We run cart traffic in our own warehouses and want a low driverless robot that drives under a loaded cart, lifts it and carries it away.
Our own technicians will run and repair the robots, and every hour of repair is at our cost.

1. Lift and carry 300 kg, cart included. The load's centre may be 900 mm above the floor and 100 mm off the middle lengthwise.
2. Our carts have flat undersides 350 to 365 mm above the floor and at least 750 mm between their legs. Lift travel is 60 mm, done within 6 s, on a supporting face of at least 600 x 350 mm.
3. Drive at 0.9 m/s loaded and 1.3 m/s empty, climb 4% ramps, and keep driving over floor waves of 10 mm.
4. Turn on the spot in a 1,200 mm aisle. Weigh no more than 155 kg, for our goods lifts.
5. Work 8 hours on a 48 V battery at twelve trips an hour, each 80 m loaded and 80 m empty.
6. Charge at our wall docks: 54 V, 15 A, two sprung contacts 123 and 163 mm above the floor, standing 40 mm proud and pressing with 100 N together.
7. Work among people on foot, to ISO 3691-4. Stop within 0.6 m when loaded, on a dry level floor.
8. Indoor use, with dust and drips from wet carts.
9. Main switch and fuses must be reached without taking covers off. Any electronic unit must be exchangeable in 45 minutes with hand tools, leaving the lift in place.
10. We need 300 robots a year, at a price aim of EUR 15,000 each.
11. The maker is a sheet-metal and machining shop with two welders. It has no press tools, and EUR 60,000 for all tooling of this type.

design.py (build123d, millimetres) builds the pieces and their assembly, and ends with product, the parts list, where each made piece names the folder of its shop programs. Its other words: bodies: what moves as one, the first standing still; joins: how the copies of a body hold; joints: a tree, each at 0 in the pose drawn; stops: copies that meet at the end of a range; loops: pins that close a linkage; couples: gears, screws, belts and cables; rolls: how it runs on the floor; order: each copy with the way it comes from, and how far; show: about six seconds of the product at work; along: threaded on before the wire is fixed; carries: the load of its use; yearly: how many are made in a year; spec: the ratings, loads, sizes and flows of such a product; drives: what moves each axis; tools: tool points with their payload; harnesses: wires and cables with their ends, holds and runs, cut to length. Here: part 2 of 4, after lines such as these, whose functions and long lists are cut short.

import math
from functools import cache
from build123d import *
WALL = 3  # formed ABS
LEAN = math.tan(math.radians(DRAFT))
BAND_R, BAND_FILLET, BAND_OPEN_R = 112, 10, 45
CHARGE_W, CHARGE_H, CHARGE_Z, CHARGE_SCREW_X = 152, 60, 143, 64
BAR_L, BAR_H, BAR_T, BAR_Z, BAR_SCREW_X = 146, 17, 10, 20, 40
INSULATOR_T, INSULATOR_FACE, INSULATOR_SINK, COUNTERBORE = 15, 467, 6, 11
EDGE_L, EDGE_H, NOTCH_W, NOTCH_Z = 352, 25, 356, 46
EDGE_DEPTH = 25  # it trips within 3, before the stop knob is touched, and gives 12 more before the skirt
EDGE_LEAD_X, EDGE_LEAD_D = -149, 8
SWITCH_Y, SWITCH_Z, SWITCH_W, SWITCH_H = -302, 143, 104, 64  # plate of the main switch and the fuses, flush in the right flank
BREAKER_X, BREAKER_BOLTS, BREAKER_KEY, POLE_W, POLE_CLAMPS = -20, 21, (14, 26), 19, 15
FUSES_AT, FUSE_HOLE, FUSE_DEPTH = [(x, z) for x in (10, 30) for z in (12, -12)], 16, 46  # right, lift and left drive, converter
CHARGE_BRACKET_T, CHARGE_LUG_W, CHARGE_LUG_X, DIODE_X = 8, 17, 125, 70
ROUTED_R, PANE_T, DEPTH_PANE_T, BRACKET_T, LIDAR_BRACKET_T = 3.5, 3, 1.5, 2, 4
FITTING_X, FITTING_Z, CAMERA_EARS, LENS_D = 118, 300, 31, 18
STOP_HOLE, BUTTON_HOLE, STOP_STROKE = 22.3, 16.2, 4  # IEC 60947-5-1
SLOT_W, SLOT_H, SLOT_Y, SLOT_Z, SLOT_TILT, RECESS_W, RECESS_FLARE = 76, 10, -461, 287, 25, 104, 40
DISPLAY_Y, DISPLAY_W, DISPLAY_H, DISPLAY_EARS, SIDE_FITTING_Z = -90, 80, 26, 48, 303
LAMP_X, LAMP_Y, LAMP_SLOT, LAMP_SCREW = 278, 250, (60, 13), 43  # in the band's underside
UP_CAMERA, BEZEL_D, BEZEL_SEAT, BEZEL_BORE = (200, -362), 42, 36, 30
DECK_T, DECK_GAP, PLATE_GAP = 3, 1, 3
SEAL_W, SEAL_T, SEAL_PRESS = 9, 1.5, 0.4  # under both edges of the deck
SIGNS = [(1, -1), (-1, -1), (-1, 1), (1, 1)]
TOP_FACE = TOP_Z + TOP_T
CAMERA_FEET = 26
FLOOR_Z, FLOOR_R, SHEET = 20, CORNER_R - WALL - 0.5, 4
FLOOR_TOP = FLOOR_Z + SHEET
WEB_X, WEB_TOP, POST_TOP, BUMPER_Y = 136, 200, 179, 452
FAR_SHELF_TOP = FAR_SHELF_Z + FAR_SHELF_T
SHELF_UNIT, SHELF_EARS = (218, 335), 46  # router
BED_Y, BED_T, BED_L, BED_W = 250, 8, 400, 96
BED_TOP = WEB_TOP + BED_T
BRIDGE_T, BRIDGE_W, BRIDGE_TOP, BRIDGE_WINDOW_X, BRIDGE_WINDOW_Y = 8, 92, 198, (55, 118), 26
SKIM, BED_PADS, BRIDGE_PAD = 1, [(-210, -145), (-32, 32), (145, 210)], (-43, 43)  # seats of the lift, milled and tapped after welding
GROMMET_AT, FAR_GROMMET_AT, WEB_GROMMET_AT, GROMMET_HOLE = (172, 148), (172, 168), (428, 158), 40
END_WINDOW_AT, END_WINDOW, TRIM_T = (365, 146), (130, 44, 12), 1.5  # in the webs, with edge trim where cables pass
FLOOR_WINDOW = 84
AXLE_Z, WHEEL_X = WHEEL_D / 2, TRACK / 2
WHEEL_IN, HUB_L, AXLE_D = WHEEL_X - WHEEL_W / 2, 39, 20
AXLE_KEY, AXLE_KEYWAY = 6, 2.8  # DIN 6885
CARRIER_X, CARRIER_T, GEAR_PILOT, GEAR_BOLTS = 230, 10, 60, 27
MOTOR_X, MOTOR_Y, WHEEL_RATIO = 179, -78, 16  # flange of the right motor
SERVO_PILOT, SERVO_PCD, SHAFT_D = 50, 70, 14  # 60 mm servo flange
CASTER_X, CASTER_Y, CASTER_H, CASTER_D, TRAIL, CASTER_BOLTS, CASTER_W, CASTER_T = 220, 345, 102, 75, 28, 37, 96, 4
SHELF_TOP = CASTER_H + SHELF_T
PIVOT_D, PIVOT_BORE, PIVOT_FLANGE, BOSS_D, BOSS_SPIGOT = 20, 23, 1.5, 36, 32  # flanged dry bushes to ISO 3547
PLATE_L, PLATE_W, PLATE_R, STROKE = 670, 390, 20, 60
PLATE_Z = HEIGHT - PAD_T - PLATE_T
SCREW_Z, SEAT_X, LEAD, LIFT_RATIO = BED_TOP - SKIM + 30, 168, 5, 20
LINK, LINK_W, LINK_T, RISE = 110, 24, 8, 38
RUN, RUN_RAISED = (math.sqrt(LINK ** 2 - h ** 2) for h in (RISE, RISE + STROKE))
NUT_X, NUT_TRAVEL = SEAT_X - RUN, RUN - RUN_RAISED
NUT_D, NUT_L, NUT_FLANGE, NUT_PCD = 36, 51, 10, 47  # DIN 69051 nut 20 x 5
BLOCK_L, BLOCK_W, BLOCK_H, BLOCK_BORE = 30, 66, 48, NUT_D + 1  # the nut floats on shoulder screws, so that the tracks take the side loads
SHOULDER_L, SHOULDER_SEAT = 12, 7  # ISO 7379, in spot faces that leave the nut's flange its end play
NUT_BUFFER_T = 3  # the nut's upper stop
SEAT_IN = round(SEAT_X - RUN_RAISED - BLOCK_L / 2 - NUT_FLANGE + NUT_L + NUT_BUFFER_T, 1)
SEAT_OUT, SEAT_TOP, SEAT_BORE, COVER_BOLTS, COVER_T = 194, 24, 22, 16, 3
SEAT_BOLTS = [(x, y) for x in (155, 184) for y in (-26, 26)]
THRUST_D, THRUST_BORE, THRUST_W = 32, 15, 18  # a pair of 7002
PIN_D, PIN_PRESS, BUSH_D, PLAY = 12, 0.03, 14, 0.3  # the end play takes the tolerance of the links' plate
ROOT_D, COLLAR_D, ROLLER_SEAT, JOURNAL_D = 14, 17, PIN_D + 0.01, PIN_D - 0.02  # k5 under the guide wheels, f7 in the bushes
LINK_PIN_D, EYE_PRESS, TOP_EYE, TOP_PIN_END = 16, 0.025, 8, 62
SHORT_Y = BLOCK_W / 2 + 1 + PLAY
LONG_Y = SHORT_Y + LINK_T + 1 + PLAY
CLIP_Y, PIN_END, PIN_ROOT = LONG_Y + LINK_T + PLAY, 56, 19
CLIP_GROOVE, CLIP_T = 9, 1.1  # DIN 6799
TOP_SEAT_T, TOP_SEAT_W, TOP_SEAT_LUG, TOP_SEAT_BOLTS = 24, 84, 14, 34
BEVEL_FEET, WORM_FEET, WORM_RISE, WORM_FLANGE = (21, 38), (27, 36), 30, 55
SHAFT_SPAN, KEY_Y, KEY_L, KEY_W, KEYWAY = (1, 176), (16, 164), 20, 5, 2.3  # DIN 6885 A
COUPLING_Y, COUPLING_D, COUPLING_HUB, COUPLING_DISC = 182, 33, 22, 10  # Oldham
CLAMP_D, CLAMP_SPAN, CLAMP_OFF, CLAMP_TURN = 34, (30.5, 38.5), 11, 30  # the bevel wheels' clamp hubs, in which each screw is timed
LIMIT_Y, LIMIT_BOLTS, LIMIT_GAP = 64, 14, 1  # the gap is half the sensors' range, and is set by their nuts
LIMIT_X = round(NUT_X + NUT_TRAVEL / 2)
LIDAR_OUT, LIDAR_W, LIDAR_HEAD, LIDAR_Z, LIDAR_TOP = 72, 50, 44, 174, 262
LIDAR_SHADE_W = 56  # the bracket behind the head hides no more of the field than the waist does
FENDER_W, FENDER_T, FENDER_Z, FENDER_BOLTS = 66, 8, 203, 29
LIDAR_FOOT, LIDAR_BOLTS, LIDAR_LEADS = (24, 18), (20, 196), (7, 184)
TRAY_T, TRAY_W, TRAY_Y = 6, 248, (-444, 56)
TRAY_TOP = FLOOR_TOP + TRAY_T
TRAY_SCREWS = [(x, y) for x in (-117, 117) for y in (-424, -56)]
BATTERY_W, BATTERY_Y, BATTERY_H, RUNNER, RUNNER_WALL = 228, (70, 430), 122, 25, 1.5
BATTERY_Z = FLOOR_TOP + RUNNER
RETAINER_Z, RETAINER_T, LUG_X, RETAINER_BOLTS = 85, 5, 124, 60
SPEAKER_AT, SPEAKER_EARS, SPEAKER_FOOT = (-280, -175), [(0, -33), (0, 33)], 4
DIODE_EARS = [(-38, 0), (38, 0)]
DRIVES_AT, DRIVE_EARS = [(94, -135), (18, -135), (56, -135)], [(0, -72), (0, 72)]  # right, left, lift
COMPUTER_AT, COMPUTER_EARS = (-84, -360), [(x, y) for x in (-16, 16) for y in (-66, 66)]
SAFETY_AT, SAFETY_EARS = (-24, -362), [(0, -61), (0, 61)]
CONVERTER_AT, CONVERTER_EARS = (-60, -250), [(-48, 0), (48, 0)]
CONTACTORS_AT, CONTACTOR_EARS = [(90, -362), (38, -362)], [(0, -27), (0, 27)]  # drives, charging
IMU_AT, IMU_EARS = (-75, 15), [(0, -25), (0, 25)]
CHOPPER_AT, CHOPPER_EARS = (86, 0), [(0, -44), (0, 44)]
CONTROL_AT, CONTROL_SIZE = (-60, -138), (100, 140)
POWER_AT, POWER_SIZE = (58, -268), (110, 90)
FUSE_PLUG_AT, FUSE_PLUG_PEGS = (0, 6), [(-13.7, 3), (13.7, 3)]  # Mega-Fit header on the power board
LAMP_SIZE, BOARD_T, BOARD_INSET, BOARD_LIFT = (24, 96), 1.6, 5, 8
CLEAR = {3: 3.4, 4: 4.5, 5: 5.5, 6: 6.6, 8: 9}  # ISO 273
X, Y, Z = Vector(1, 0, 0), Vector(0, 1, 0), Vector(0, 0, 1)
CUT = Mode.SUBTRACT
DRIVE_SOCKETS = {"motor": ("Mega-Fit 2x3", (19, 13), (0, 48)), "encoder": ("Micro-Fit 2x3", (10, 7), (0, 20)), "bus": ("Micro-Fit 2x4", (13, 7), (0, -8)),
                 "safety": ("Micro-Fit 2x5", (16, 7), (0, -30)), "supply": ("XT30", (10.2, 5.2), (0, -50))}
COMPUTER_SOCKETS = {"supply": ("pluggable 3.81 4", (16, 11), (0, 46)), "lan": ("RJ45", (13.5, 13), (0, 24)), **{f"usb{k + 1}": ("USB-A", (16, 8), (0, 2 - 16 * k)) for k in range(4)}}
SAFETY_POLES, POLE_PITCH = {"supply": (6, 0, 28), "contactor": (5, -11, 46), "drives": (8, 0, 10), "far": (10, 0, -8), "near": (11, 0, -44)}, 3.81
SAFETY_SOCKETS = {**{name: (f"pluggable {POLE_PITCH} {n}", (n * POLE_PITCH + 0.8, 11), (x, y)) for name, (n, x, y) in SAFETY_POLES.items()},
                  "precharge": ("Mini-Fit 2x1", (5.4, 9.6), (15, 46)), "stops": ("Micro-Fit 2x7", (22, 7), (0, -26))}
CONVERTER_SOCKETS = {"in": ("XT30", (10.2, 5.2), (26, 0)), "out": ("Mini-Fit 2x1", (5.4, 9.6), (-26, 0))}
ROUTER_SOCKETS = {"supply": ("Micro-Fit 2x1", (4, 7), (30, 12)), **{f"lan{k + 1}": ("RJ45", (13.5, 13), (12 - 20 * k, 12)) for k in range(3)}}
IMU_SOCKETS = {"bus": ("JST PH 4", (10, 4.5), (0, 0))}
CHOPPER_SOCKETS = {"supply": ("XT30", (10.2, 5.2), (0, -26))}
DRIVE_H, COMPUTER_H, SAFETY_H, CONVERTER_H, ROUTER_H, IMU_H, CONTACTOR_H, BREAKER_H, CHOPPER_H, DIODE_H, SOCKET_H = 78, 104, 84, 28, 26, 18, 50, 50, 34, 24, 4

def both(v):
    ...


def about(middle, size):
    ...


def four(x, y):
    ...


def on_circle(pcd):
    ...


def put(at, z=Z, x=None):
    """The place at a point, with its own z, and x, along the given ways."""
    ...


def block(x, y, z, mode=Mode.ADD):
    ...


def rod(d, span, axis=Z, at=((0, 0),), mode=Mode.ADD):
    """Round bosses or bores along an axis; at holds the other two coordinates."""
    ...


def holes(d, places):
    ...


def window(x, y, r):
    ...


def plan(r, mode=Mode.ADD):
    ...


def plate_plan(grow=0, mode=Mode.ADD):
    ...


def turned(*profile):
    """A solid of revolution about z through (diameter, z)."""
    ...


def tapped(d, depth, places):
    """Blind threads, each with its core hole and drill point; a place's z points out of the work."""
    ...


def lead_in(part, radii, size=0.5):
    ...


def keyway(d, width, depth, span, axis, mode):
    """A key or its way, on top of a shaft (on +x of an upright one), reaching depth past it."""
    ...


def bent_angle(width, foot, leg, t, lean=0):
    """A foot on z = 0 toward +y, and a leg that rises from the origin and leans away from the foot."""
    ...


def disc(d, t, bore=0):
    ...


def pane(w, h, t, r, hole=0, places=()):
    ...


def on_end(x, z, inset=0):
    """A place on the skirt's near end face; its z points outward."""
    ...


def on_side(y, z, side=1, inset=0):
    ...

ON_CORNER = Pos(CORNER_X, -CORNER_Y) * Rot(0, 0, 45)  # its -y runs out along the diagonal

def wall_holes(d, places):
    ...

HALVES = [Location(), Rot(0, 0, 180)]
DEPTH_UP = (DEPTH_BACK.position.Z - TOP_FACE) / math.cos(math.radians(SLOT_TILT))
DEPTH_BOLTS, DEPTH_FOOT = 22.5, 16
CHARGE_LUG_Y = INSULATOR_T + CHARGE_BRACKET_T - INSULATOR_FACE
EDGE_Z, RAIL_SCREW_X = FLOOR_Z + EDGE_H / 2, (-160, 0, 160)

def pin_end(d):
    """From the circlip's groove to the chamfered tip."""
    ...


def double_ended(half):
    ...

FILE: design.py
TOP_SPIGOT, TOP_NECK = TOP_EYE - 0.03, LONG_Y + LINK_T - 0.5
TOP_PIN = [(JOURNAL_D, LONG_Y - 0.6), (JOURNAL_D - 0.6, LONG_Y), (TOP_SPIGOT, LONG_Y), (TOP_SPIGOT, TOP_NECK - 0.4), (TOP_SPIGOT - 0.8, TOP_NECK),
           (4.5, TOP_NECK), (4.5, TOP_NECK + 1.6), (6, TOP_NECK + 1.6), (6, TOP_PIN_END - 0.7), (4.6, TOP_PIN_END)]


@cache
def make_top_pin():  # nuts draw both long links against its shoulders
    return double_ended(TOP_PIN)


def pin_root(stock=0, collar=SHORT_Y, seat=ROLLER_SEAT):
    d, face = ROOT_D + PIN_PRESS + stock, BLOCK_W / 2
    return [(d - 1.2, PIN_ROOT), (d, PIN_ROOT + 1), (d, face), (COLLAR_D, face), (COLLAR_D, collar), (seat + stock, collar)]


@cache
def make_block_pin():
    return turned((0, PIN_ROOT), *pin_root(), (ROLLER_SEAT, SHORT_Y + LINK_T), (JOURNAL_D, SHORT_Y + LINK_T), *pin_end(JOURNAL_D), (0, PIN_END))


SEAT_COLLAR, SEAT_PIN_END = SHORT_Y - PLAY, [(JOURNAL_D, LONG_Y - 1), (JOURNAL_D - 1.2, LONG_Y)]


@cache
def make_seat_pin():  # its collar is captive between the seat and the short link
    return turned((0, PIN_ROOT), *pin_root(0, SEAT_COLLAR, JOURNAL_D), *SEAT_PIN_END, (0, LONG_Y))


SHOULDER_FACE = SHOULDER_L - NUT_FLANGE - PLAY - BLOCK_L / 2


@cache
def make_nut_block():
    with BuildPart() as p:
        with BuildSketch():
            RectangleRounded(BLOCK_W, BLOCK_H, 5)
            holes(BLOCK_BORE, [(0, 0)])
        extrude(amount=BLOCK_L / 2, both=True)
        rod(ROOT_D, both(BLOCK_W), X, mode=CUT)
        lead_in(p, [BLOCK_BORE / 2, ROOT_D / 2])
        rod(SHOULDER_SEAT, (-BLOCK_L, SHOULDER_FACE), Z, on_circle(NUT_PCD), CUT)
        tapped(5, 11, [put((x, y, SHOULDER_FACE), -Z) for x, y in on_circle(NUT_PCD)])
    return p.part


@cache
def make_nut_buffer():
    return disc(NUT_D, NUT_BUFFER_T, SEAT_BORE)


SEAT_FOOT, SEAT_SINK = BED_TOP - SKIM - SCREW_Z, 7


@cache
def make_chassis_seat():
    with BuildPart() as p:
        block((SEAT_IN, SEAT_OUT), both(BLOCK_W / 2), (SEAT_FOOT, SEAT_TOP))
        rod(SEAT_BORE, (SEAT_IN, SEAT_OUT), X, mode=CUT)
        rod(THRUST_D, (SEAT_OUT - THRUST_W, SEAT_OUT), X, mode=CUT)
        rod(ROOT_D, both(BLOCK_W), Y, [(SEAT_X, 0)], CUT)
        lead_in(p, [THRUST_D / 2, ROOT_D / 2])
        with Locations(*[(x, y, SEAT_TOP) for x, y in SEAT_BOLTS]):
            CounterBoreHole(CLEAR[6] / 2, COUNTERBORE / 2, SEAT_SINK)
        tapped(4, 9, [put((SEAT_OUT, y, z), X) for y, z in four(COVER_BOLTS, COVER_BOLTS)])
    return p.part


@cache
def make_bearing_cover():
    with BuildPart() as p:
        with BuildSketch():
            RectangleRounded(46, 46, 6)
            holes(THRUST_D - 5, [(0, 0)])
            holes(CLEAR[4], four(COVER_BOLTS, COVER_BOLTS))
        extrude(amount=COVER_T)
    return p.part


TOP_SEAT_UP, TOP_SEAT_DOWN = PLATE_Z - SCREW_Z - RISE, SEAT_TOP - RISE  # lowered, its lugs land on the chassis seat
TOP_SEAT_GAP = both(TOP_SEAT_W / 2 - TOP_SEAT_LUG), (TOP_SEAT_DOWN - 12, TOP_SEAT_UP - 14), 10


@cache
def make_top_seat():
    with BuildPart() as p:
        with BuildSketch():
            with Locations((0, TOP_SEAT_UP)):
                Rectangle(TOP_SEAT_W, TOP_SEAT_UP - TOP_SEAT_DOWN, align=(Align.CENTER, Align.MAX))
            window(*TOP_SEAT_GAP)
        extrude(amount=TOP_SEAT_T / 2, both=True)
        rod(BUSH_D, both(TOP_SEAT_W), X, mode=CUT)
        lead_in(p, [BUSH_D / 2])
        tapped(5, 13, [put((x, TOP_SEAT_UP, 0), Y) for x in both(TOP_SEAT_BOLTS)])
    return p.part


SHAFT_FIT, KEY_SEAT = SHAFT_D - 0.04, SHAFT_D / 2 - 3


@cache
def make_lift_shaft():
    with BuildPart() as p:
        rod(SHAFT_FIT, SHAFT_SPAN)
        chamfer(p.edges().filter_by(GeomType.CIRCLE), 0.5)
        with BuildSketch(Plane.YZ.offset(KEY_SEAT)):
            with Locations(*[(0, y) for y in KEY_Y]):
                SlotOverall(KEY_L, KEY_W, rotation=90)
        extrude(amount=KEY_W, mode=CUT)
    return p.part


def make_limit_bracket():
    blank = bent_angle(76, 26, SCREW_Z - BED_TOP + 11, BRACKET_T)
    with BuildPart() as p:
        add(blank)
        rod(8.5, both(5), Y, [(x, SCREW_Z - BED_TOP) for x in both(LIMIT_PITCH / 2)], CUT)
        rod(CLEAR[4], both(5), Z, [(x, 18) for x in both(LIMIT_BOLTS)], CUT)
    return p.part


LIMIT_PITCH = round(NUT_TRAVEL) + 5  # each switch sees the block's pin just before the hard stop


# ---------------------------------------------------------------- carriers of the electrics

def ears(middles, offsets):
    return [(x + dx, y + dy) for x, y in middles for dx, dy in offsets]


def board_holes(size):
    return four(size[0] / 2 - BOARD_INSET, size[1] / 2 - BOARD_INSET)


UNIT_SCREWS = (ears(DRIVES_AT, DRIVE_EARS) + ears([COMPUTER_AT], COMPUTER_EARS) + ears([SAFETY_AT], SAFETY_EARS) + ears([CONVERTER_AT], CONVERTER_EARS)
               + ears(CONTACTORS_AT, CONTACTOR_EARS) + ears([IMU_AT], IMU_EARS) + ears([CHOPPER_AT], CHOPPER_EARS))
BOARD_SCREWS = ears([CONTROL_AT], board_holes(CONTROL_SIZE)) + ears([POWER_AT], board_holes(POWER_SIZE))
LAMP_HOLES = [(0, y) for y in both(LAMP_SCREW)]


def make_tray():  # also the heat spreader of the drives
    with BuildPart() as p:
        with BuildSketch():
            with Locations((0, sum(TRAY_Y) / 2)):
                RectangleRounded(TRAY_W, TRAY_Y[1] - TRAY_Y[0], 6)
            holes(FLOOR_WINDOW, [(0, 0)])
            holes(CLEAR[4], TRAY_SCREWS)
            holes(4, UNIT_SCREWS)
            holes(3, BOARD_SCREWS)
        extrude(amount=TRAY_T)
    return p.part


def make_control_board():
    return pane(*CONTROL_SIZE, BOARD_T, 0, 3.2, board_holes(CONTROL_SIZE))


def make_power_board():
    blank = pane(*POWER_SIZE, BOARD_T, 0, 3.2, board_holes(POWER_SIZE))
    with BuildPart() as p:
        add(blank)
        rod(3, (0, BOARD_T), Z, ears([FUSE_PLUG_AT], FUSE_PLUG_PEGS), CUT)
    return p.part


@cache
def make_lamp_board():
    return pane(*LAMP_SIZE, BOARD_T, 0, 3.2, LAMP_HOLES)


def make_battery_retainer():
    return pane(2 * WEB_X - 8, 30, RETAINER_T, 3, CLEAR[5], [(x, 0) for x in both(LUG_X) + both(RETAINER_BOLTS)])


def make_insulator():
    with BuildPart() as p:
        with BuildSketch():
            RectangleRounded(CHARGE_W + 12, CHARGE_H + 8, 4)
        extrude(amount=-INSULATOR_T)
        with BuildSketch():
            with Locations(*[(0, z) for z in both(BAR_Z)]):
                RectangleRounded(BAR_L + 0.4, BAR_H + 0.4, ROUTED_R + 0.2)
        extrude(amount=-BAR_T, mode=CUT)
        rod(CLEAR[5], (-INSULATOR_T, 0), Z, four(BAR_SCREW_X, BAR_Z), CUT)
        rod(BAR_POST_D + 2, (-INSULATOR_T, -BAR_T), Z, [(0, z) for z in both(BAR_Z)], CUT)
        with Locations(*[(x, 0) for x in both(CHARGE_SCREW_X)]):
            CounterBoreHole(CLEAR[5] / 2, COUNTERBORE / 2, INSULATOR_SINK)
    return p.part


BAR_POST, BAR_POST_D = 7, 14  # the terminal post stands through the insulator


@cache
def make_charging_bar():
    with BuildPart() as p:
        with BuildSketch():
            RectangleRounded(BAR_L, BAR_H, ROUTED_R)
        extrude(amount=-BAR_T)
        rod(BAR_POST_D, (0, BAR_POST))
        tapped(5, 6.5, [Pos(x, 0) for x in both(BAR_SCREW_X)])
        tapped(5, 10, [Pos(0, 0, BAR_POST)])
    return p.part


RAIL_HALF = [(0, EDGE_H / 2), (9, EDGE_H / 2), (9, 6), (7.5, 6), (7.5, EDGE_H / 2 - 1.5), (2, EDGE_H / 2 - 1.5)]
RAIL_SECTION = RAIL_HALF + [(y, -z) for y, z in RAIL_HALF[::-1]]


@cache
def make_edge_rail():
    with BuildPart() as p:
        with BuildSketch(Plane.YZ):
            Polygon(*RAIL_SECTION[::-1], align=None)
        extrude(amount=EDGE_L / 2, both=True)
        rod(CLEAR[4], (0, 3), Y, [(x, 0) for x in RAIL_SCREW_X], CUT)
        rod(EDGE_LEAD_D, (0, 3), Y, [(EDGE_LEAD_X, 0)], CUT)
    return p.part


def lidar_bracket(foot):
    blank = bent_angle(FENDER_W, 34, LIDAR_TOP - foot, LIDAR_BRACKET_T)
    with BuildPart() as p:
        add(blank)
        rod(CLEAR[5], both(5), Z, [(x, LIDAR_OUT - LIDAR_W / 2 - LIDAR_FOOT[0]) for x in both(LIDAR_FOOT[1])], CUT)
        rod(CLEAR[3], both(5), Y, [(x, z - foot) for x, z in LIDAR_SCREWS], CUT)
        with BuildSketch(Plane.XZ):
            with Locations((0, LIDAR_LEADS[1] - foot)):
                SlotOverall(28, 13)
            with Locations(*[(x, FENDER_Z + FENDER_T + 2 - foot) for x in both(LIDAR_SHADE_W / 2 + 10)]):
                RectangleRounded(20, 60, 3, align=(Align.CENTER, Align.MIN))
        extrude(amount=5, both=True, mode=CUT)
    return p.part


def make_lidar_bracket():
    return lidar_bracket(SHELF_TOP)


def make_far_lidar_bracket():
    return lidar_bracket(FAR_SHELF_TOP)


LIDAR_SCREWS = [(x, LIDAR_BOLTS[1]) for x in both(LIDAR_BOLTS[0])] + [(x, FENDER_Z + FENDER_T / 2) for x in both(FENDER_BOLTS)]


@cache
def make_lidar_fender():
    with BuildPart() as p:
        with BuildSketch() as s:
            Rectangle(FENDER_W, LIDAR_W + 8, align=(Align.CENTER, Align.MAX))
            fillet(s.vertices().group_by(Axis.Y)[0], 11)
            RectangleRounded(LIDAR_W + 1, 2 * LIDAR_W + 1, 4, mode=CUT)
        extrude(amount=FENDER_T)
        tapped(3, 9, [put((x, 0, FENDER_T / 2), Y) for x in both(FENDER_BOLTS)])
    return p.part


def make_depth_bracket():
    blank = bent_angle(60, DEPTH_FOOT + 8, DEPTH_UP + 8, BRACKET_T, SLOT_TILT)
    with BuildPart() as p:
        add(blank)
        rod(CLEAR[3], both(5), Z, [(x, DEPTH_FOOT) for x in both(DEPTH_BOLTS)], CUT)
        wall_holes(CLEAR[3], [Rot(90 + SLOT_TILT, 0, 0) * Pos(x, DEPTH_UP) for x in both(DEPTH_BOLTS)])
    return p.part


# ---------------------------------------------------------------- bought parts

KEY_AF = {3: 2.5, 4: 3, 5: 4, 6: 5, 8: 6}


def socketed(blank, af, top, depth):
    with BuildPart() as p:
        add(blank)
        with BuildSketch(Plane.XY.offset(top)):
            RegularPolygon(af / 2, 6, major_radius=False)
        extrude(amount=-depth, mode=CUT)
    return p.part


def shank(d, length):
    return [(0, -length), (0.8 * d, -length), (d, 0.1 * d - length)]


@cache
def cap_screw(d, length):  # ISO 4762
    head = {3: 5.5, 4: 7, 5: 8.5, 6: 10, 8: 13}[d]
    return socketed(turned(*shank(d, length), (d, 0), (head, 0), (head, 0.9 * d), (0.9 * head, d), (0, d)), KEY_AF[d], d, 0.55 * d)


@cache
def button_screw(d, length):  # ISO 7380
    head, high = {3: 5.7, 4: 7.6, 5: 9.5, 6: 10.5}[d], 0.55 * d
    return socketed(turned(*shank(d, length), (d, 0), (head, 0), (head, 0.15 * high), (0.85 * head, 0.55 * high), (0.5 * head, high), (0, high)), {3: 2, 4: 2.5, 5: 3, 6: 4}[d], high, 0.6 * high)


@cache
def sunk_screw(d, length):  # ISO 10642
    return socketed(turned(*shank(d, length), (d, -0.62 * d), (2.24 * d, 0), (0, 0)), {3: 2, 4: 2.5, 5: 3}[d], 0, 0.44 * d)


@cache
def make_set_screw():  # ISO 4026 M5 x 6
    return socketed(turned(*shank(5, 6), (5, 0), (0, 0)), 2.5, 0, 2.3)


@cache
def make_shoulder_screw():  # ISO 7379
    top = SHOULDER_L + 4.5
    return socketed(turned(*shank(5, 9.5), (5, 0), (6, 0), (6, SHOULDER_L), (10, SHOULDER_L), (10, top), (0, top)), 3, top, 2.5)


def hexagon(af, length, bore):
    with BuildPart() as p:
        with BuildSketch():
            RegularPolygon(af / 2, 6, major_radius=False)
            holes(bore, [(0, 0)])
        extrude(amount=length)
    return p.part


@cache
def make_pin_nut():  # ISO 7040 M6
    blank = hexagon(10, 5.2, 6)
    with BuildPart() as p:
        add([blank, turned((6, 5.2), (9.4, 5.2), (8, 7), (6, 7))])
    return p.part


@cache
def make_board_spacer():
    blank = hexagon(5.5, BOARD_LIFT, 3)
    with BuildPart() as p:
        add(blank)
        rod(3, (-5, 2))
    return p.part


@cache
def make_circlip():
    with BuildPart() as p:
        with BuildSketch():
            Circle(18.5 / 2)
            holes(CLIP_GROOVE, [(0, 0)])
            Rectangle(12, 7.6, align=(Align.MIN, Align.CENTER), mode=CUT)
        extrude(amount=CLIP_T)
    return p.part


@cache
def make_key():
    with BuildPart() as p:
        with BuildSketch():
            SlotOverall(KEY_L, KEY_W, rotation=90)
        extrude(amount=KEY_W)
    return p.part


@cache
def make_link_bush():
    bore = PIN_D + 0.03  # ISO 3547, pressed into H7
    return turned((bore, -1), (20, -1), (20, 0), (BUSH_D, 0), (BUSH_D, LINK_T), (bore, LINK_T))


@cache
def make_pivot_bush():
    bore = PIVOT_D + 0.03
    return turned((bore, -PIVOT_FLANGE), (30, -PIVOT_FLANGE), (30, 0), (PIVOT_BORE, 0), (PIVOT_BORE, 15), (bore, 15))


GRUB = put((SHAFT_D / 2 + 8, 0, (COUPLING_DISC + COUPLING_HUB) / 2), X)  # its tip bears on the key
TONGUE_W, TONGUE_H, FLIPS = 8, 4, [Location(), Rot(180, 0, 0)]


@cache
def make_coupling():  # one of its two hubs
    face = COUPLING_DISC / 2
    with BuildPart() as p:
        with BuildSketch(Plane.XY.offset(face)):
            Circle(COUPLING_D / 2)
            Rectangle(COUPLING_D, TONGUE_W, 45, mode=Mode.INTERSECT)
        extrude(amount=-TONGUE_H)
        rod(COUPLING_D, (face, face + COUPLING_HUB))
        rod(SHAFT_D, (0, face + COUPLING_HUB), mode=CUT)
        keyway(SHAFT_D, KEY_W, KEYWAY, (0, face + COUPLING_HUB), Z, CUT)
        rod(5, (0, COUPLING_D), X, [(0, GRUB.position.Z)], CUT)
    return p.part


@cache
def make_coupling_disc():
    with BuildPart() as p:
        rod(COUPLING_D, both(COUPLING_DISC / 2))
        with Locations(*[flip * Pos(0, 0, COUPLING_DISC / 2) * Rot(0, 0, 45) for flip in FLIPS]):
            Box(2 * COUPLING_D, TONGUE_W, 2 * TONGUE_H, mode=CUT)
    return p.part


def outer_ring(outer, land, inner, width):
    return turned((land, 0), (outer, 0), (outer, width), (land, width), (land, width - 0.3), (inner, width - 0.3), (inner, 0.3), (land, 0.3))


def thrust_race(grow=0):
    rows = [(d + grow, z + dz * (2 + grow / 4)) for z in (THRUST_W / 4, 3 * THRUST_W / 4) for d, dz in ((21, -1), (26, -1), (26, 1), (21, 1))]
    return turned((THRUST_BORE, 0), (21 + grow, 0), *rows, (21 + grow, THRUST_W), (THRUST_BORE, THRUST_W))


@cache
def make_thrust_outer():
    return outer_ring(THRUST_D, 26, 20, THRUST_W) - thrust_race(0.1)


@cache
def make_grommet():
    bore, lip = GROMMET_HOLE - 8, GROMMET_HOLE + 5
    return turned((bore, -5), (lip, -5), (lip, -2), (GROMMET_HOLE, -2), (GROMMET_HOLE, 2), (lip, 2), (lip, 5), (bore, 5))


def edge_trim(w, h, r, t):
    """A rubber channel round a window in a plate of thickness t."""
    with BuildPart() as p:
        for grow, half, mode in ((2.5, t / 2 + TRIM_T, Mode.ADD), (3, t / 2, CUT), (0, t / 2, Mode.ADD), (-TRIM_T, t, CUT)):
            with BuildSketch():
                RectangleRounded(w + 2 * grow, h + 2 * grow, r + grow)
            extrude(amount=half, both=True, mode=mode)
    return p.part


def make_plate_seal():  # its lip stands up in the gap round the plate
    lip = [(SEAL_W, 0), (PLATE_GAP, 0), (0.5, 2.8), (-SEAL_PRESS, 2.8), (-SEAL_PRESS, 2), (PLATE_GAP - 0.4, -SEAL_T), (SEAL_W, -SEAL_T)]
    with BuildSketch() as edge:
        plate_plan()
    with BuildPart() as p:
        with BuildSketch(Plane((PLATE_W / 2, 0, 0), X, -Y)):
            Polygon(*lip, align=None)
        sweep(path=edge.wire())
    return p.part


def make_rim_seal():
    with BuildPart() as p:
        with BuildSketch():
            plan(BAND_R - WALL - DECK_T * LEAN + SEAL_PRESS)
            plan(BAND_R - WALL - SEAL_W, CUT)
        extrude(amount=-SEAL_T)
    return p.part


MOTOR_LEADS = {"power": (42, 10, -72), "encoder": (42, -10, -104)}  # both leave toward the flange


@cache
def make_servo_motor():
    with BuildPart() as p:
        with BuildSketch() as s:
            Rectangle(60, 60)
            chamfer(s.vertices(), 18)
        extrude(amount=-130)
        with BuildSketch():
            RectangleRounded(60, 60, 4)
            holes(CLEAR[5], on_circle(SERVO_PCD))
        extrude(amount=-8)
        rod(SERVO_PILOT - 0.04, (0, 3))
        for x, y, z in MOTOR_LEADS.values():
            block((20, x + 7), (y - 8, y + 8), (z - 22, z))
        rod(SHAFT_D + 0.06, (-122, 3), mode=CUT)
        for d, span in ((31, (-69, -15)), (43, (-90, -82)), (33, (-118, -114))):  # rotor, brake disc, encoder disc
            rod(d, span, mode=CUT)
    return p.part

@cache
def make_servo_rotor():
    with BuildPart() as p:
        rod(SHAFT_D, (-121, 30))
        for d, span in ((30, (-68.9, -15.1)), (42, (-89, -83)), (32, (-117, -115))):
            rod(d, span)
        keyway(SHAFT_D, KEY_W, 2, (8, 28), Z, Mode.ADD)
    return p.part


def input_hub(reach, d):
    """A reducer's keyed input, from the motor's flange to its pinion or worm."""
    with BuildPart() as p:
        rod(26, (5, 33))
        rod(d, (33, reach))
        rod(SHAFT_D, (5, 31), mode=CUT)
        keyway(SHAFT_D, KEY_W, KEYWAY, (5, 31), Z, CUT)
    return p.part


def motor_seat(place, reach, d):
    room = turned((0, 0), (SERVO_PILOT, 0), (SERVO_PILOT, 4), (20, 4), (20, 4.9), (26.06, 4.9), (26.06, 33.1), (d + 1, 33.1), (d + 1, reach + 1), (0, reach + 1))
    add(place * room, mode=CUT)
    tapped(5, 10, [place * put((x, y, 0), -Z) for x, y in on_circle(SERVO_PCD)])


WHEEL_MOTOR = put((MOTOR_X, MOTOR_Y, 0), Y, Z)
PINION_REACH, GEAR_BACK = -MOTOR_Y - 13.5, MOTOR_X - 33


@cache
def make_wheel_gearbox():
    with BuildPart() as p:
        block((GEAR_BACK, CARRIER_X), both(35), both(35))
        chamfer(p.edges().filter_by(Axis.X), 4)
        rod(58, (MOTOR_Y, 0), Y, [(MOTOR_X, 0)])
        block((MOTOR_X - 30, MOTOR_X + 30), (MOTOR_Y, MOTOR_Y + 16), both(30))
        rod(GEAR_PILOT - 0.04, (CARRIER_X, CARRIER_X + 6), X)
        rod(25.06, (GEAR_BACK + 10, WHEEL_IN), X, mode=CUT)
        rod(47, (200, 216), X, mode=CUT)
        motor_seat(WHEEL_MOTOR, PINION_REACH, 20)
        tapped(6, 12, [put((CARRIER_X, y, z), X) for y, z in four(GEAR_BOLTS, GEAR_BOLTS)])
    return p.part


AXLE_END = WHEEL_IN + HUB_L - 1


@cache
def make_wheel_shaft():
    with BuildPart() as p:
        rod(25, (GEAR_BACK + 11, WHEEL_IN), X)
        rod(46, (200.1, 215.9), X)
        rod(AXLE_D - 0.02, (WHEEL_IN, AXLE_END), X)
        keyway(AXLE_D, AXLE_KEY, 2.5, (WHEEL_IN + 3, AXLE_END - 3), X, Mode.ADD)
        tapped(8, 19, [put((AXLE_END, 0, 0), X)])
    return p.part


LIFT_MOTOR = put((WORM_FLANGE, 0, WORM_RISE), -X, -Y)
WORM_FOOT = BRIDGE_TOP - SKIM - SCREW_Z


def make_worm_reducer():
    with BuildPart() as p:
        block(both(40), both(28), (WORM_FOOT, WORM_RISE + 24))
        fillet(p.edges().filter_by(Axis.X).group_by(Axis.Z)[-1], 14)
        block(both(36), both(44), (WORM_FOOT, WORM_FOOT + 6))
        block((40, WORM_FLANGE), both(30), (WORM_RISE - 30, WORM_RISE + 30))
        rod(CLEAR[6], (WORM_FOOT, 0), Z, four(*WORM_FEET), CUT)
        rod(25.06, both(30), Y, mode=CUT)
        rod(46, both(10.1), Y, mode=CUT)
        motor_seat(LIFT_MOTOR, 85, 20)
    return p.part


def make_worm_wheel():
    with BuildPart() as p:
        rod(25, both(31), Y)
        rod(44, both(10), Y)
        rod(SHAFT_D, both(31), Y, mode=CUT)
        keyway(SHAFT_D, KEY_W, KEYWAY, both(31), Y, CUT)
        Torus(WORM_RISE, 10.3, rotation=(90, 0, 0), mode=CUT)
    return p.part


@cache
def make_bevel_gearbox():
    with BuildPart() as p:
        Box(60, 60, 60)
        chamfer(p.edges().group_by(Axis.Z)[-1], 3)
        block(both(30), both(46), (-30, -22))
        rod(CLEAR[6], (-30, 0), Z, four(*BEVEL_FEET), CUT)
        rod(25.06, both(30), X, mode=CUT)
        rod(41, (13.9, 22.1), X, mode=CUT)
        rod(SHAFT_D + 0.06, (0, 30), Y, mode=CUT)
        rod(27, (13.4, 22.1), Y, mode=CUT)
    return p.part


CLAMPS = [Rot(CLAMP_TURN, 0, 0) * Pos(x, CLAMP_OFF) for x in both(sum(CLAMP_SPAN) / 2)]  # where each screw crosses its slit
CLAMP_JAW, CLAMP_SLIT = 5, 1.5


@cache
def make_bevel_wheel():
    neck, end = CLAMP_SPAN
    with BuildPart() as p:
        for span in ((-end, -neck), CLAMP_SPAN):
            rod(CLAMP_D, span, X)
        with Locations(*CLAMPS):
            Box(end - neck, 2 * CLAMP_OFF, CLAMP_SLIT, mode=CUT)
            Cylinder(2, CLAMP_D, mode=CUT)
            Cylinder(CLEAR[4] / 2, CLAMP_D, align=(Align.CENTER, Align.CENTER, Align.MIN), mode=CUT)
            with Locations((0, -4, CLAMP_JAW)):
                Box(end - neck, CLAMP_D, CLAMP_D, align=(Align.CENTER, Align.MIN, Align.MIN), mode=CUT)
        rod(25, both(neck), X)
        rod(40, (14, 22), X)
        rod(SHAFT_D, both(end), X, mode=CUT)
    return p.part


@cache
def make_bevel_pinion():
    tip = BED_Y - COUPLING_Y - COUPLING_DISC / 2 - 1
    with BuildPart() as p:
        rod(26, (13.5, 22), Y)
        rod(SHAFT_FIT, (22, tip), Y)
        keyway(SHAFT_D, KEY_W, 2, (tip - 23, tip - 3), Y, Mode.ADD)
    return p.part


@cache
def make_ball_screw():
    with BuildPart() as p:
        rod(SHAFT_D - 0.01, (1, CLAMP_SPAN[1] + 0.5), X)
        rod(20, (CLAMP_SPAN[1] + 0.5, SEAT_OUT - THRUST_W), X)
        rod(THRUST_BORE, (SEAT_OUT - THRUST_W, SEAT_OUT + 12), X)
    return p.part


@cache
def make_ball_nut():
    with BuildPart() as p:
        with BuildSketch():
            Circle(29)
            Rectangle(58, 44, mode=Mode.INTERSECT)
            holes(CLEAR[6], on_circle(NUT_PCD))
        extrude(amount=-NUT_FLANGE)
        rod(NUT_D - 0.04, (0, NUT_L - NUT_FLANGE))
        rod(20.06, both(NUT_L), mode=CUT)
    return p.part


@cache
def make_lock_nut():
    with BuildPart() as p:
        rod(20, (0, 4))
        rod(25, (4, 10))
        with Locations((0, 0, 7)), PolarLocations(12.5, 4):
            Box(4, 4, 6, mode=CUT)
        rod(THRUST_BORE, (0, 10), mode=CUT)
    return p.part


@cache
def make_caster_plate():
    with BuildPart() as p:
        with BuildSketch(Plane.XY.offset(CASTER_H)):
            RectangleRounded(CASTER_W, CASTER_W, 8)
            holes(CLEAR[8], four(CASTER_BOLTS, CASTER_BOLTS))
        extrude(amount=-CASTER_T)
        rod(72, (92, CASTER_H))
        rod(24, (85, 92))
        rod(34, (82, 85))
    return p.part


@cache
def make_caster_fork():
    with BuildPart() as p:
        rod(74, (79, 91.95))
        with BuildSketch(Plane.YZ):
            Polygon((-30, 79), (TRAIL - 12, CASTER_D / 2 - 9), (TRAIL + 14, CASTER_D / 2), (34, 79), align=None)
            with Locations((TRAIL, CASTER_D / 2)):
                Circle(16)
        extrude(amount=7, both=True)
        rod(24.06, (85, 92), mode=CUT)
        rod(35, (81.5, 85.05), mode=CUT)
        rod(15.06, both(8), X, [(TRAIL, CASTER_D / 2)], CUT)
    return p.part


@cache
def make_caster_wheels():
    with BuildPart() as p:
        for span in ((-29, -8), (8, 29)):
            rod(CASTER_D, span, X)
        fillet(p.edges().filter_by(GeomType.CIRCLE), 3)
        for span in ((-8, -7.1), (7.1, 8)):
            rod(24, span, X)
        for span in ((-29, -25), (25, 29)):
            rod(52, span, X, mode=CUT)
        rod(15, both(28), X)
    return p.part


def housing(w, l, h, screws, sockets, foot=3):
    """A case on a foot with its fixing holes, and sockets on top."""
    reach = [max(size / 2, *(abs(s[k]) + 5 for s in screws)) for k, size in enumerate((w, l))]
    block(both(reach[0]), both(reach[1]), (0, foot))
    block(both(w / 2), both(l / 2), (0, h))
    rod(CLEAR[4], (0, foot), Z, screws, CUT)
    for _, (a, b), (x, y) in sockets.values():
        with Locations((x, y, h)):
            Box(a + 3, b + 3, 2 * SOCKET_H)
            Box(a + 0.6, b + 0.6, 2 * SOCKET_H + 12, mode=CUT)
        with Locations((x, y, h + SOCKET_H - 1)):
            Box(*((a - 4, 1.5) if a > b else (1.5, b - 4)), 2 * SOCKET_H + 6, align=(Align.CENTER, Align.CENTER, Align.MAX))  # contacts


@cache
def make_servo_drive():
    with BuildPart() as p:
        housing(32, 132, DRIVE_H, DRIVE_EARS, DRIVE_SOCKETS)
        with Locations((16, 0, DRIVE_H / 2)), GridLocations(0, 12, 1, 10):
            Box(6, 6, DRIVE_H - 20, mode=CUT)
    return p.part


def make_computer():
    with BuildPart() as p:
        housing(54, 120, COMPUTER_H, COMPUTER_EARS, COMPUTER_SOCKETS)
        with Locations((27, 0, COMPUTER_H / 2 + 8)), GridLocations(0, 9, 1, 12):
            Box(20, 5, COMPUTER_H, mode=CUT)
    return p.part


def make_safety_controller():
    with BuildPart() as p:
        housing(48, 110, SAFETY_H, SAFETY_EARS, SAFETY_SOCKETS)
        for k, (n, x, y) in enumerate(SAFETY_POLES.values()):  # coding ribs, at other poles in each socket
            with Locations(*[(x + (pole - (n - 1) / 2) * POLE_PITCH, y + 5, SAFETY_H) for pole in (k, n // 2 + 1)]):
                Box(1.2, 2, 2 * SOCKET_H - 2)
    return p.part


def make_converter():
    with BuildPart() as p:
        housing(84, 58, CONVERTER_H, CONVERTER_EARS, CONVERTER_SOCKETS)
        with Locations((0, 0, CONVERTER_H)), GridLocations(7, 0, 5, 1):
            Box(4, 58, 14, mode=CUT)
    return p.part


def make_imu():
    with BuildPart() as p:
        housing(36, 38, IMU_H, IMU_EARS, IMU_SOCKETS)
    return p.part


SHELF_UNIT_EARS, AERIALS = [(x, 0) for x in both(SHELF_EARS)], [(-20, -22), (14, -22)]


def make_router():
    with BuildPart() as p:
        housing(80, 62, ROUTER_H, SHELF_UNIT_EARS, ROUTER_SOCKETS)
        rod(6.35, (ROUTER_H, ROUTER_H + 8), Z, AERIALS)  # RP-SMA, 1/4-36
    return p.part


@cache
def make_antenna():
    return turned((6.35, 0), (10, 0), (10, 30), (7, 106), (5, 108), (0, 108), (0, 9), (6.35, 9))


TERMINAL_Y, TERMINAL_X, LUG_T = 11, 18, 1  # of the contactors, of the diode; a cable lug's thickness


@cache
def make_contactor():
    with BuildPart() as p:
        with BuildSketch():
            SlotOverall(66, 16, rotation=90)
            holes(CLEAR[4], CONTACTOR_EARS)
        extrude(amount=3)
        rod(40, (0, CONTACTOR_H - 4))
        rod(11, (0, CONTACTOR_H), Z, [(0, y) for y in both(TERMINAL_Y)])
        block(both(16), both(1), (0, CONTACTOR_H + 7))
        tapped(5, 10, [Pos(0, y, CONTACTOR_H) for y in both(TERMINAL_Y)])
    return p.part


BREAKER_INSERTS = [Pos(0, y, 0) for y in both(BREAKER_BOLTS)]
BREAKER_CLAMPS = [(x, y) for x in both(POLE_W / 2) for y in both(POLE_CLAMPS)]  # load and line of the charger's pole, and of the pack's


def terminals(top):
    return [Pos(x, 0, top) for x in both(TERMINAL_X)]


def terminal_posts(top):
    rod(12, (0, top), Z, [(x, 0) for x in both(TERMINAL_X)])
    tapped(5, 10, terminals(top))


def make_breaker():  # its flat rocker lies flush in the plate; the cage clamps and their screws are sunk in the case
    with BuildPart() as p:
        block(both(POLE_W), both(25.5), (-BREAKER_H, 0))
        block(*[both(size / 2) for size in BREAKER_KEY], (0, WALL - 0.2))
        rod(7, (-BREAKER_H, 3 - BREAKER_H), Z, BREAKER_CLAMPS, CUT)
        for span in ((-26, -21), (21, 26)):
            rod(6, span, Y, [(x, 10 - BREAKER_H) for x in both(POLE_W / 2)], CUT)
        tapped(3, 9, BREAKER_INSERTS)
    return p.part


@cache
def make_fuse_holder():  # snap-in, its cap flush in the bezel
    side = FUSE_HOLE / 2 - 0.1
    with BuildPart() as p:
        with BuildSketch():
            RectangleRounded(2 * side, 2 * side, 1)
        extrude(amount=-16)
        for s in (1, -1):
            with BuildSketch(Plane.YZ):
                Polygon(*[(s * (side - 1), -WALL), (s * (side + 0.6), -WALL), (s * side, -WALL - 4), (s * (side - 1), -WALL - 4)][::-s], align=None)
            extrude(amount=4, both=True)
            block(both(side), about(s * (side - 1.5), 1), (-14, 0), CUT)
            block(both(side), about(s * side, 2), (-1, 0), CUT)
        rod(14, (-FUSE_DEPTH, -16))
        with BuildSketch():
            RectangleRounded(19, 19, 1.5)
        extrude(amount=2)
        with BuildSketch(Plane.XY.offset(2)):
            RectangleRounded(15, 15, 1)
            RectangleRounded(14, 14, 0.5, mode=CUT)
        extrude(amount=-1, mode=CUT)
    return p.part


def make_charge_diode():
    with BuildPart() as p:
        housing(62, 28, DIODE_H - 4, DIODE_EARS, {})
        terminal_posts(DIODE_H)
    return p.part


def make_brake_chopper():
    with BuildPart() as p:
        housing(44, 76, CHOPPER_H, CHOPPER_EARS, CHOPPER_SOCKETS)
        with Locations((0, 12, CHOPPER_H)), GridLocations(0, 8, 1, 6):
            Box(44, 4, 16, mode=CUT)
    return p.part


PLUG_Y, PLUG_Z = BATTERY_Y[1] + 11, 132


def make_battery():
    face, top = BATTERY_Y[1], BATTERY_Z + BATTERY_H
    with BuildPart() as p:
        block(both(BATTERY_W / 2), BATTERY_Y, (BATTERY_Z, top))
        fillet(p.edges().filter_by(Axis.Y), 4)
        block((-40, 10), (face, face + 22), (PLUG_Z - 21, PLUG_Z + 21))
        block((-6, 10), (PLUG_Y - 8.3, PLUG_Y + 8.3), (PLUG_Z - 18, PLUG_Z + 18), CUT)  # SB50
        block((-6, 9), (PLUG_Y - 1, PLUG_Y + 1), (PLUG_Z - 13, PLUG_Z + 13))
        rod(8, (-40, -32), X, [(PLUG_Y, PLUG_Z)], CUT)  # M8 socket, IEC 61076-2-104
        block(both(60), (face, face + 28), (top - 10, top - 3))
        block(both(52), (face, face + 21), (top - 10, top - 3), CUT)
        tapped(5, 9, [put((x, face, RETAINER_Z), Y) for x in both(RETAINER_BOLTS)])
    return p.part


def make_speaker():
    with BuildPart() as p:
        housing(54, 54, 24, SPEAKER_EARS, {}, SPEAKER_FOOT)
        Cone(22, 8, 8, align=(Align.CENTER, Align.CENTER, Align.MIN), mode=CUT)
    return p.part


@cache
def make_lidar():
    neck = FENDER_Z + FENDER_T + 2
    with BuildPart() as p:
        rod(LIDAR_HEAD, (neck, LIDAR_TOP), Z, [(0, -LIDAR_W / 2)])
        fillet(p.edges().sort_by(Axis.Z)[-1], 4)
        with BuildSketch(Plane.XY.offset(LIDAR_Z)):
            RectangleRounded(LIDAR_W, LIDAR_W, 4, align=(Align.CENTER, Align.MAX))
        extrude(amount=neck - LIDAR_Z)
        rod(8, (0, 8), Y, [(x, LIDAR_LEADS[1]) for x in both(LIDAR_LEADS[0])])  # M8 sockets, IEC 61076-2-104
        tapped(3, 9, [put((x, 0, z), Y) for x, z in LIDAR_SCREWS[:2]])
    return p.part


def make_depth_camera():
    with BuildPart() as p:
        with BuildSketch():
            SlotOverall(90, 25)
        extrude(amount=25)
        rod(8, (24, 25), Z, [(x, 0) for x in (-30, -12, 8, 30)], CUT)
        block((-45, -38), both(4.5), (10.3, 13.7), CUT)  # USB-C
        tapped(3, 6, [put((x, 0, 0), -Z) for x in both(DEPTH_BOLTS)])
    return p.part


def make_driving_camera():
    with BuildPart() as p:
        with BuildSketch(Plane.XY.offset(-WALL)):
            SlotOverall(2 * CAMERA_EARS + 12, 12)
            holes(3, [(x, 0) for x in both(CAMERA_EARS)])
        extrude(amount=-6)
        block(both(15), both(15), (-WALL - 22, -WALL))
        rod(LENS_D - 0.6, (-WALL, 0.5))
        rod(10, (0, 0.5), mode=CUT)
    return p.part


@cache
def make_code_camera():
    with BuildPart() as p:
        housing(40, 36, 25, [(x, 0) for x in both(CAMERA_FEET)], {})
        rod(24, (25, 38))
        rod(16, (37, 38), mode=CUT)
    return p.part


def make_display():
    with BuildPart() as p:
        block(both(DISPLAY_EARS + 6), both(17), (-WALL - 11, -WALL))
        with BuildSketch():
            RectangleRounded(DISPLAY_W - 1.2, DISPLAY_H - 1.2, ROUTED_R)
        extrude(amount=-WALL)
        block(both(5.3), both(2.6), (-WALL - 11, -WALL - 6), CUT)  # JST PH
        tapped(3, 7, [Pos(x, 0, -WALL) for x in both(DISPLAY_EARS)])
    return p.part


@cache
def make_stop_switch():
    return turned((0, -34), (20, -34), (20, -16), (22, -16), (22, 0), (40, 0), (40, 4), (36, 7), (14.1, 7), (14.1, -10), (0, -10))


@cache
def make_stop_knob():
    with BuildPart() as p:
        rod(30, (7 + STOP_STROKE, 20))
        fillet(p.edges().sort_by(Axis.Z)[-1], 5)
        rod(14, (STOP_STROKE - 10, 12))
    return p.part


@cache
def make_push_button():
    return turned((0, -26), (14, -26), (14, -14), (16, -14), (16, 0), (19, 0), (18, 2), (13, 2), (13, 3), (0, 3))


LIMIT_NOSE = LIMIT_Y - PIN_END - LIMIT_GAP


@cache
def make_limit_switch():
    return turned((0, -LIMIT_NOSE), (8, -LIMIT_NOSE), (8, 20), (6, 20), (6, 24), (0, 24))


@cache
def make_contact_edge():
    with BuildPart() as p:
        with BuildSketch(Plane.YZ) as s:
            with Locations((9, 0)):
                Rectangle(EDGE_DEPTH, EDGE_H, align=(Align.MIN, Align.CENTER))
            fillet(s.vertices().group_by(Axis.X)[-1], 7)
            for y, w, h in ((8, 3, 11.6), (6.3, 2.4, 14)):  # the foot that snaps into the rail
                with Locations((y, 0)):
                    Rectangle(w, h)
        extrude(amount=EDGE_L / 2, both=True)
    return p.part


# ---------------------------------------------------------------- places

def mirrored(z, t):
    """The four places of a flat piece that is drawn for the far right corner; two are turned over."""
    return [put((0, 0, z + t * (sx != sy)), Z * sx * sy, X * sx) for sx, sy in SIGNS]


def turned_over(place):
    """A post, and its twin about the middle of the same face."""
    return [place * Pos(0, 0, -SHEET), place * Rot(0, 180, 0)]


def sides(place, y):
    """Two places on a pin's axis, y out from its middle, each with its z outward."""
    return [place * put((0, s * y, 0), Y * s) for s in (1, -1)]


AXLES = [Pos(0, 0, AXLE_Z) * Rot(0, turn, 0) for turn in (0, 180)]  # right, left; both motors point to the near end
FLANKS = (1, -1)
CASTERS = [Pos(x, y) for x, y in four(CASTER_X, CASTER_Y)]
BEDS = [half * Pos(0, -BED_Y, SCREW_Z) for half in HALVES]  # near, far
SHAFTS = [half * Pos(0, 0, SCREW_Z) for half in HALVES[::-1]]
CORNERS = [put((0, sy * BED_Y, SCREW_Z), Z, X * sx) for sx, sy in SIGNS]
NUTS = [c * Pos(NUT_X, 0, 0) for c in CORNERS]
MIDDLES = [c * Pos(SEAT_X - RUN / 2, 0, RISE / 2) for c in CORNERS]
SEATS = [c * Pos(SEAT_X, 0, 0) for c in CORNERS]
TOPS = [c * Pos(SEAT_X, 0, RISE) for c in CORNERS]
ALONG = put((0, 0, 0), X)
MOTORS = [put((s * MOTOR_X, MOTOR_Y, AXLE_Z), Y, Z) for s in FLANKS] + [Pos(0, 0, SCREW_Z) * LIFT_MOTOR]
COUPLINGS = [s * put((0, COUPLING_Y, 0), Y, Z) for s in SHAFTS]
WINGS = [put((0, sy * BED_Y + sx * SHEET / 2, 0), Y * -sx, X * sx) for sx, sy in SIGNS]
END_POSTS = [half * place for half in HALVES for place in turned_over(on_end(0, FLOOR_TOP, WALL))]
SIDE_POSTS = [place for side in (-1, 1) for place in turned_over(on_side(0, FLOOR_TOP, side, WALL))]  # near left, far left, far right, near right
LIMIT_BRACKET = Pos(LIMIT_X, LIMIT_Y - BED_Y, BED_TOP)
LIMITS = [LIMIT_BRACKET * put((x, 0, SCREW_Z - BED_TOP), Y) for x in both(LIMIT_PITCH / 2)]
LIDARS = [half * ON_CORNER * Pos(0, LIDAR_W / 2 - LIDAR_OUT) for half in HALVES]
EDGES = [half * Pos(0, BUMPER_Y + SHEET, EDGE_Z) for half in HALVES[::-1]]
CHARGER = put((0, -INSULATOR_FACE, CHARGE_Z), -Y)
BARS = [CHARGER * put((0, z, -BAR_T), -Z) for z in (BAR_Z, -BAR_Z)]  # plus, minus
CONTACTORS = [Pos(x, y, TRAY_TOP) for x, y in CONTACTORS_AT]
ON_SWITCH = on_side(SWITCH_Y, SWITCH_Z)
BREAKER, FUSES = ON_SWITCH * Pos(BREAKER_X, 0, -WALL), [ON_SWITCH * Pos(x, z) for x, z in FUSES_AT]
ROUTER, DIODE = Pos(-SHELF_UNIT[0], -SHELF_UNIT[1], SHELF_TOP), put((DIODE_X, CHARGE_LUG_Y, CHARGE_Z), Y)
CODE_CAMERAS = [put((0, 0, BRIDGE_TOP - BRIDGE_T), -Z), Pos(*UP_CAMERA, TOP_FACE)]  # down, up
LAMPS = [Pos(x, y, TOP_FACE + BOARD_LIFT) for x, y in four(LAMP_X, LAMP_Y)]
BOARD_POSTS = [Pos(x, y, TRAY_TOP) for x, y in BOARD_SCREWS] + [Pos(x, y, TOP_FACE) for x, y in ears(four(LAMP_X, LAMP_Y), LAMP_HOLES)]
TERMINALS = [c * Pos(0, y, CONTACTOR_H) for c in CONTACTORS for y in both(TERMINAL_Y)] + [bar * Pos(0, 0, BAR_POST) for bar in BARS] + [DIODE * t for t in terminals(DIODE_H)]

# ---------------------------------------------------------------- wiring
# Rails
#   BAT   48 V 30 A   battery, behind the 30 A pole of the breaker, which is the main switch
#   DOCK  54 V 15 A   plus bar, behind the charge diode, so that the pack never feeds the bars, and behind the breaker's 20 A pole; to BAT by contactor 2.
#                     Both poles trip and switch together: with the breaker off, the whole tray is dead, on the charger too
#   MOT   48 V 30 A   BAT behind contactor 1; precharged through a PTC by the safety controller's relay; a 15 A fuse for each drive, in the switch plate, and one for the brake chopper
#   +24V  6 A         converter, of which 3.9 A are drawn; fused 5 A, and 2.5 A for drives' logic, brakes, safety controller, lidars, limit sensors, coils;
#                     fed through a 5 A fuse in the switch plate by diodes from BAT and from DOCK, so that a charger on the bars wakes a robot whose pack has cut off
#   +12V_PC  5 A      control board: computer with its four cameras, 2.65 A
#   +12V  1 A         control board: router and lamps, 0.55 A
#   +5V   1 A         control board: display, inertial unit, speaker
# Loads
#   each motor (10 A, 30 A peak): own servo drive, sleeved lead with a bonding core; its encoder: screened cable to that drive
#   wheel brakes: from the safety controller alone, which switches both BRAKES and BRAKES_RETURN; lift brake: its drive, from LIFT_BRAKE
#   servo drives, battery, inertial unit, computer, safety controller: CAN bus of the control board
#   stop buttons and brake release (two channels each), reset, lidars' field outputs, contact edges, both wheel speeds, mirror contact of contactor 1: safety controller
#   lidars' fields: chosen by the safety controller from speed and direction; narrow under 0.3 m/s for a cart's legs, muted only under 0.05 m/s at the charger
#   lidars' scans: Ethernet to the router, and on to the computer; four cameras: USB
#   limit sensors, lamps, display, power button, speaker, DOCK's voltage, coil of contactor 2: control board
# Stop
#   HALT ramps the drives down; at standstill, or after 0.8 s, STO_A, STO_B, both brake supplies and contactor 1 drop. A welded contactor bars the reset.
#   The speed monitor allows 1.5 m/s empty and 1.0 m/s with the plate raised, so that this ramp takes 1.25 m/s2 under load.
#   The release button opens the wheel brakes while it is held, from standstill and without torque. Both its contacts must have changed over;
#   a stop button or more than 0.3 m/s closes the brakes again.
# Bonding
#   The 48 V is isolated from the frame but for 1 Mohm on the power board. Motors and screens are bonded to their drives, these to tray and frame
#   by masked screw seats; antistatic tyres and casters lead static to the floor.
HARNESSES = []


def end(copy, by, place, **words):
    """An end at a place whose z is the way out and whose x is the row of pins."""
    return {"on": copy, "by": by, "at": list(place.position), "out": list(Plane(place).z_dir), "row": list(Plane(place).x_dir), **words}


def sockets_of(copy, at, top, sockets, keyed="label"):
    return {name: end(copy, plug, put((at[0] + x, at[1] + y, top + SOCKET_H), Z, X if a >= b else Y), keyed=keyed) for name, (plug, (a, b), (x, y)) in sockets.items()}


def header(board, ref):
    return {"board": board, "ref": ref, "keyed": "label"}


def lug(n, out):
    place = TERMINALS[n - 1]
    return {"on": f"Terminal screw-{n}", "by": "ring M5", "at": list(place.position), "out": list(out), "row": list(Plane(place).z_dir)}


def inline(copy, plug, place, first, second):
    """The two halves of a plug pair in a lead, for the ends of these names."""
    return end(copy, plug, place, mates=second), end(copy, plug, place * Rot(180, 0, 0), mates=first)


def tie(copy, at, along):
    return {"tie": copy, "at": list(at), "along": list(along)}


def fork(at, along):
    return {"at": list(at), "along": list(along)}


def covered(cover, *via):
    return {"via": list(via), "cover": cover}


COLOURS = {"GND": "black", "CANH": "yellow", "CANL": "green", "RED": "red", "GREEN": "green", "BLUE": "blue", "+24V": "brown", "+12V": "orange", "+12V_PC": "orange", "+5V": "violet", "U": "brown", "V": "black", "W": "grey", "PE": "green-yellow",
           **dict.fromkeys(("BAT", "MOT", "PACK", "BAR", "CHARGER", "DOCK", "CHOP", "LOGIC", "AUX", "VIN", "LEFT", "LIFT", "RIGHT"), "red")}


def wires(nets, a, b, size, amps, first_a=1, first_b=1):
    """One wire a net, on consecutive pins at both ends."""
    return [[net, f"{a}.{first_a + k}", f"{b}.{first_b + k}", f"{size} {COLOURS.get(net, 'white')}", amps] for k, net in enumerate(nets.split())]


def cable(kind, d, a, b, nets="", first_b=1, amps=0.2, pins="12345678"):
    cores = [[net, pins[k], str(first_b + k), colour, amps] for k, (net, colour) in enumerate(zip(nets.split(), ("brown", "blue", "black", "white", "grey", "pink", "violet", "orange")))]
    return {"kind": kind, "d": d, "from": a, "to": b, **({"cores": cores} if cores else {"amps": amps})}


def harness(name, after, ends, runs, wires=(), cables=(), **holds):
    HARNESSES.append({"name": name, "after": after, "ends": ends, "holds": holds, "runs": runs, "wires": list(wires), "cables": list(cables)})


CONTROL, POWER = ({f"J{n}": header(board, f"J{n}") for n in range(1, 13)} for board in ("Control board-1", "Power board-1"))
RIGHT_DRIVE, LEFT_DRIVE, LIFT_DRIVE = (sockets_of(f"Servo drive-{k + 1}", at, TRAY_TOP + DRIVE_H, DRIVE_SOCKETS) for k, at in enumerate(DRIVES_AT))
COMPUTER = sockets_of("Computer-1", COMPUTER_AT, TRAY_TOP + COMPUTER_H, COMPUTER_SOCKETS)
SAFETY = sockets_of("Safety controller-1", SAFETY_AT, TRAY_TOP + SAFETY_H, SAFETY_SOCKETS, "own number of poles, and coding ribs")
CONVERTER = sockets_of("Converter-1", CONVERTER_AT, TRAY_TOP + CONVERTER_H, CONVERTER_SOCKETS)
IMU = sockets_of("Inertial unit-1", IMU_AT, TRAY_TOP + IMU_H, IMU_SOCKETS)
CHOPPER = sockets_of("Brake chopper-1", CHOPPER_AT, TRAY_TOP + CHOPPER_H, CHOPPER_SOCKETS)
SWITCH = sockets_of("Router-1", tuple(ROUTER.position), SHELF_TOP + ROUTER_H, ROUTER_SOCKETS)
ON_TRAY, IN_FRAME, UNDER_DECK = "Terminal screw-4", "Retainer screw-4", "Pillar screw-8"
MAIN, PHASE = "AWG12 silicone", "AWG16 silicone"

# On the tray, before it goes in
harness("Drive contactor", ON_TRAY, {"board": POWER["J2"], "in": lug(1, -X), "out": lug(2, Y)},
        [["board", 122, [74, -322, 102], [60, -358, 94], "in"], ["board", 52, [92, -316, 92], "out"]],
        wires("BAT", "board", "in", MAIN, 25) + wires("MOT", "board", "out", MAIN, 25, 2))
harness("Charge contactor", ON_TRAY, {"board": POWER["J8"], "in": lug(3, -X), "out": lug(4, Y)},
        [["board", 124, [24, -322, 102], [8, -358, 94], "in"], ["board", 57, [42, -322, 96], "out"]],
        wires("DOCK", "board", "in", MAIN, 15) + wires("BAT", "board", "out", MAIN, 15, 2))
harness("Brake chopper", ON_TRAY, {"board": POWER["J11"], "unit": CHOPPER["supply"]}, [["board", 140, [116, -212, 100], "t", 140, [108, -50, 108], "unit"]], wires("GND CHOP", "board", "unit", PHASE, 2),
        t={"by": "tape", "on": "Servo drive-1", "at": [114, -135, 102], "along": list(Y)})
harness("Converter input", ON_TRAY, {"board": POWER["J3"], "unit": CONVERTER["in"]}, [["board", 90, [-6, -243, 92], "unit"]], wires("GND AUX", "board", "unit", "AWG18", 3))
harness("Converter output", ON_TRAY, {"board": CONTROL["J1"], "unit": CONVERTER["out"]}, [["board", 85, [-88, -224, 92], "unit"]], wires("VIN GND", "board", "unit", "AWG18", 5))
harness("Left supply", ON_TRAY, {"board": POWER["J4"], "unit": LEFT_DRIVE["supply"]}, [["board", 135, [28, -210, 142], "unit"]], wires("GND LEFT", "board", "unit", PHASE, 10))
harness("Lift supply", ON_TRAY, {"board": POWER["J5"], "unit": LIFT_DRIVE["supply"]}, [["board", 135, [61, -210, 142], "unit"]], wires("GND LIFT", "board", "unit", PHASE, 10))
harness("Right supply", ON_TRAY, {"board": POWER["J6"], "unit": RIGHT_DRIVE["supply"]}, [["board", 130, [94, -210, 142], "unit"]], wires("GND RIGHT", "board", "unit", PHASE, 10))
BUS, SAFE = "+24V GND CANH CANL", "STO_A HALT LIFT_BRAKE STO_B"
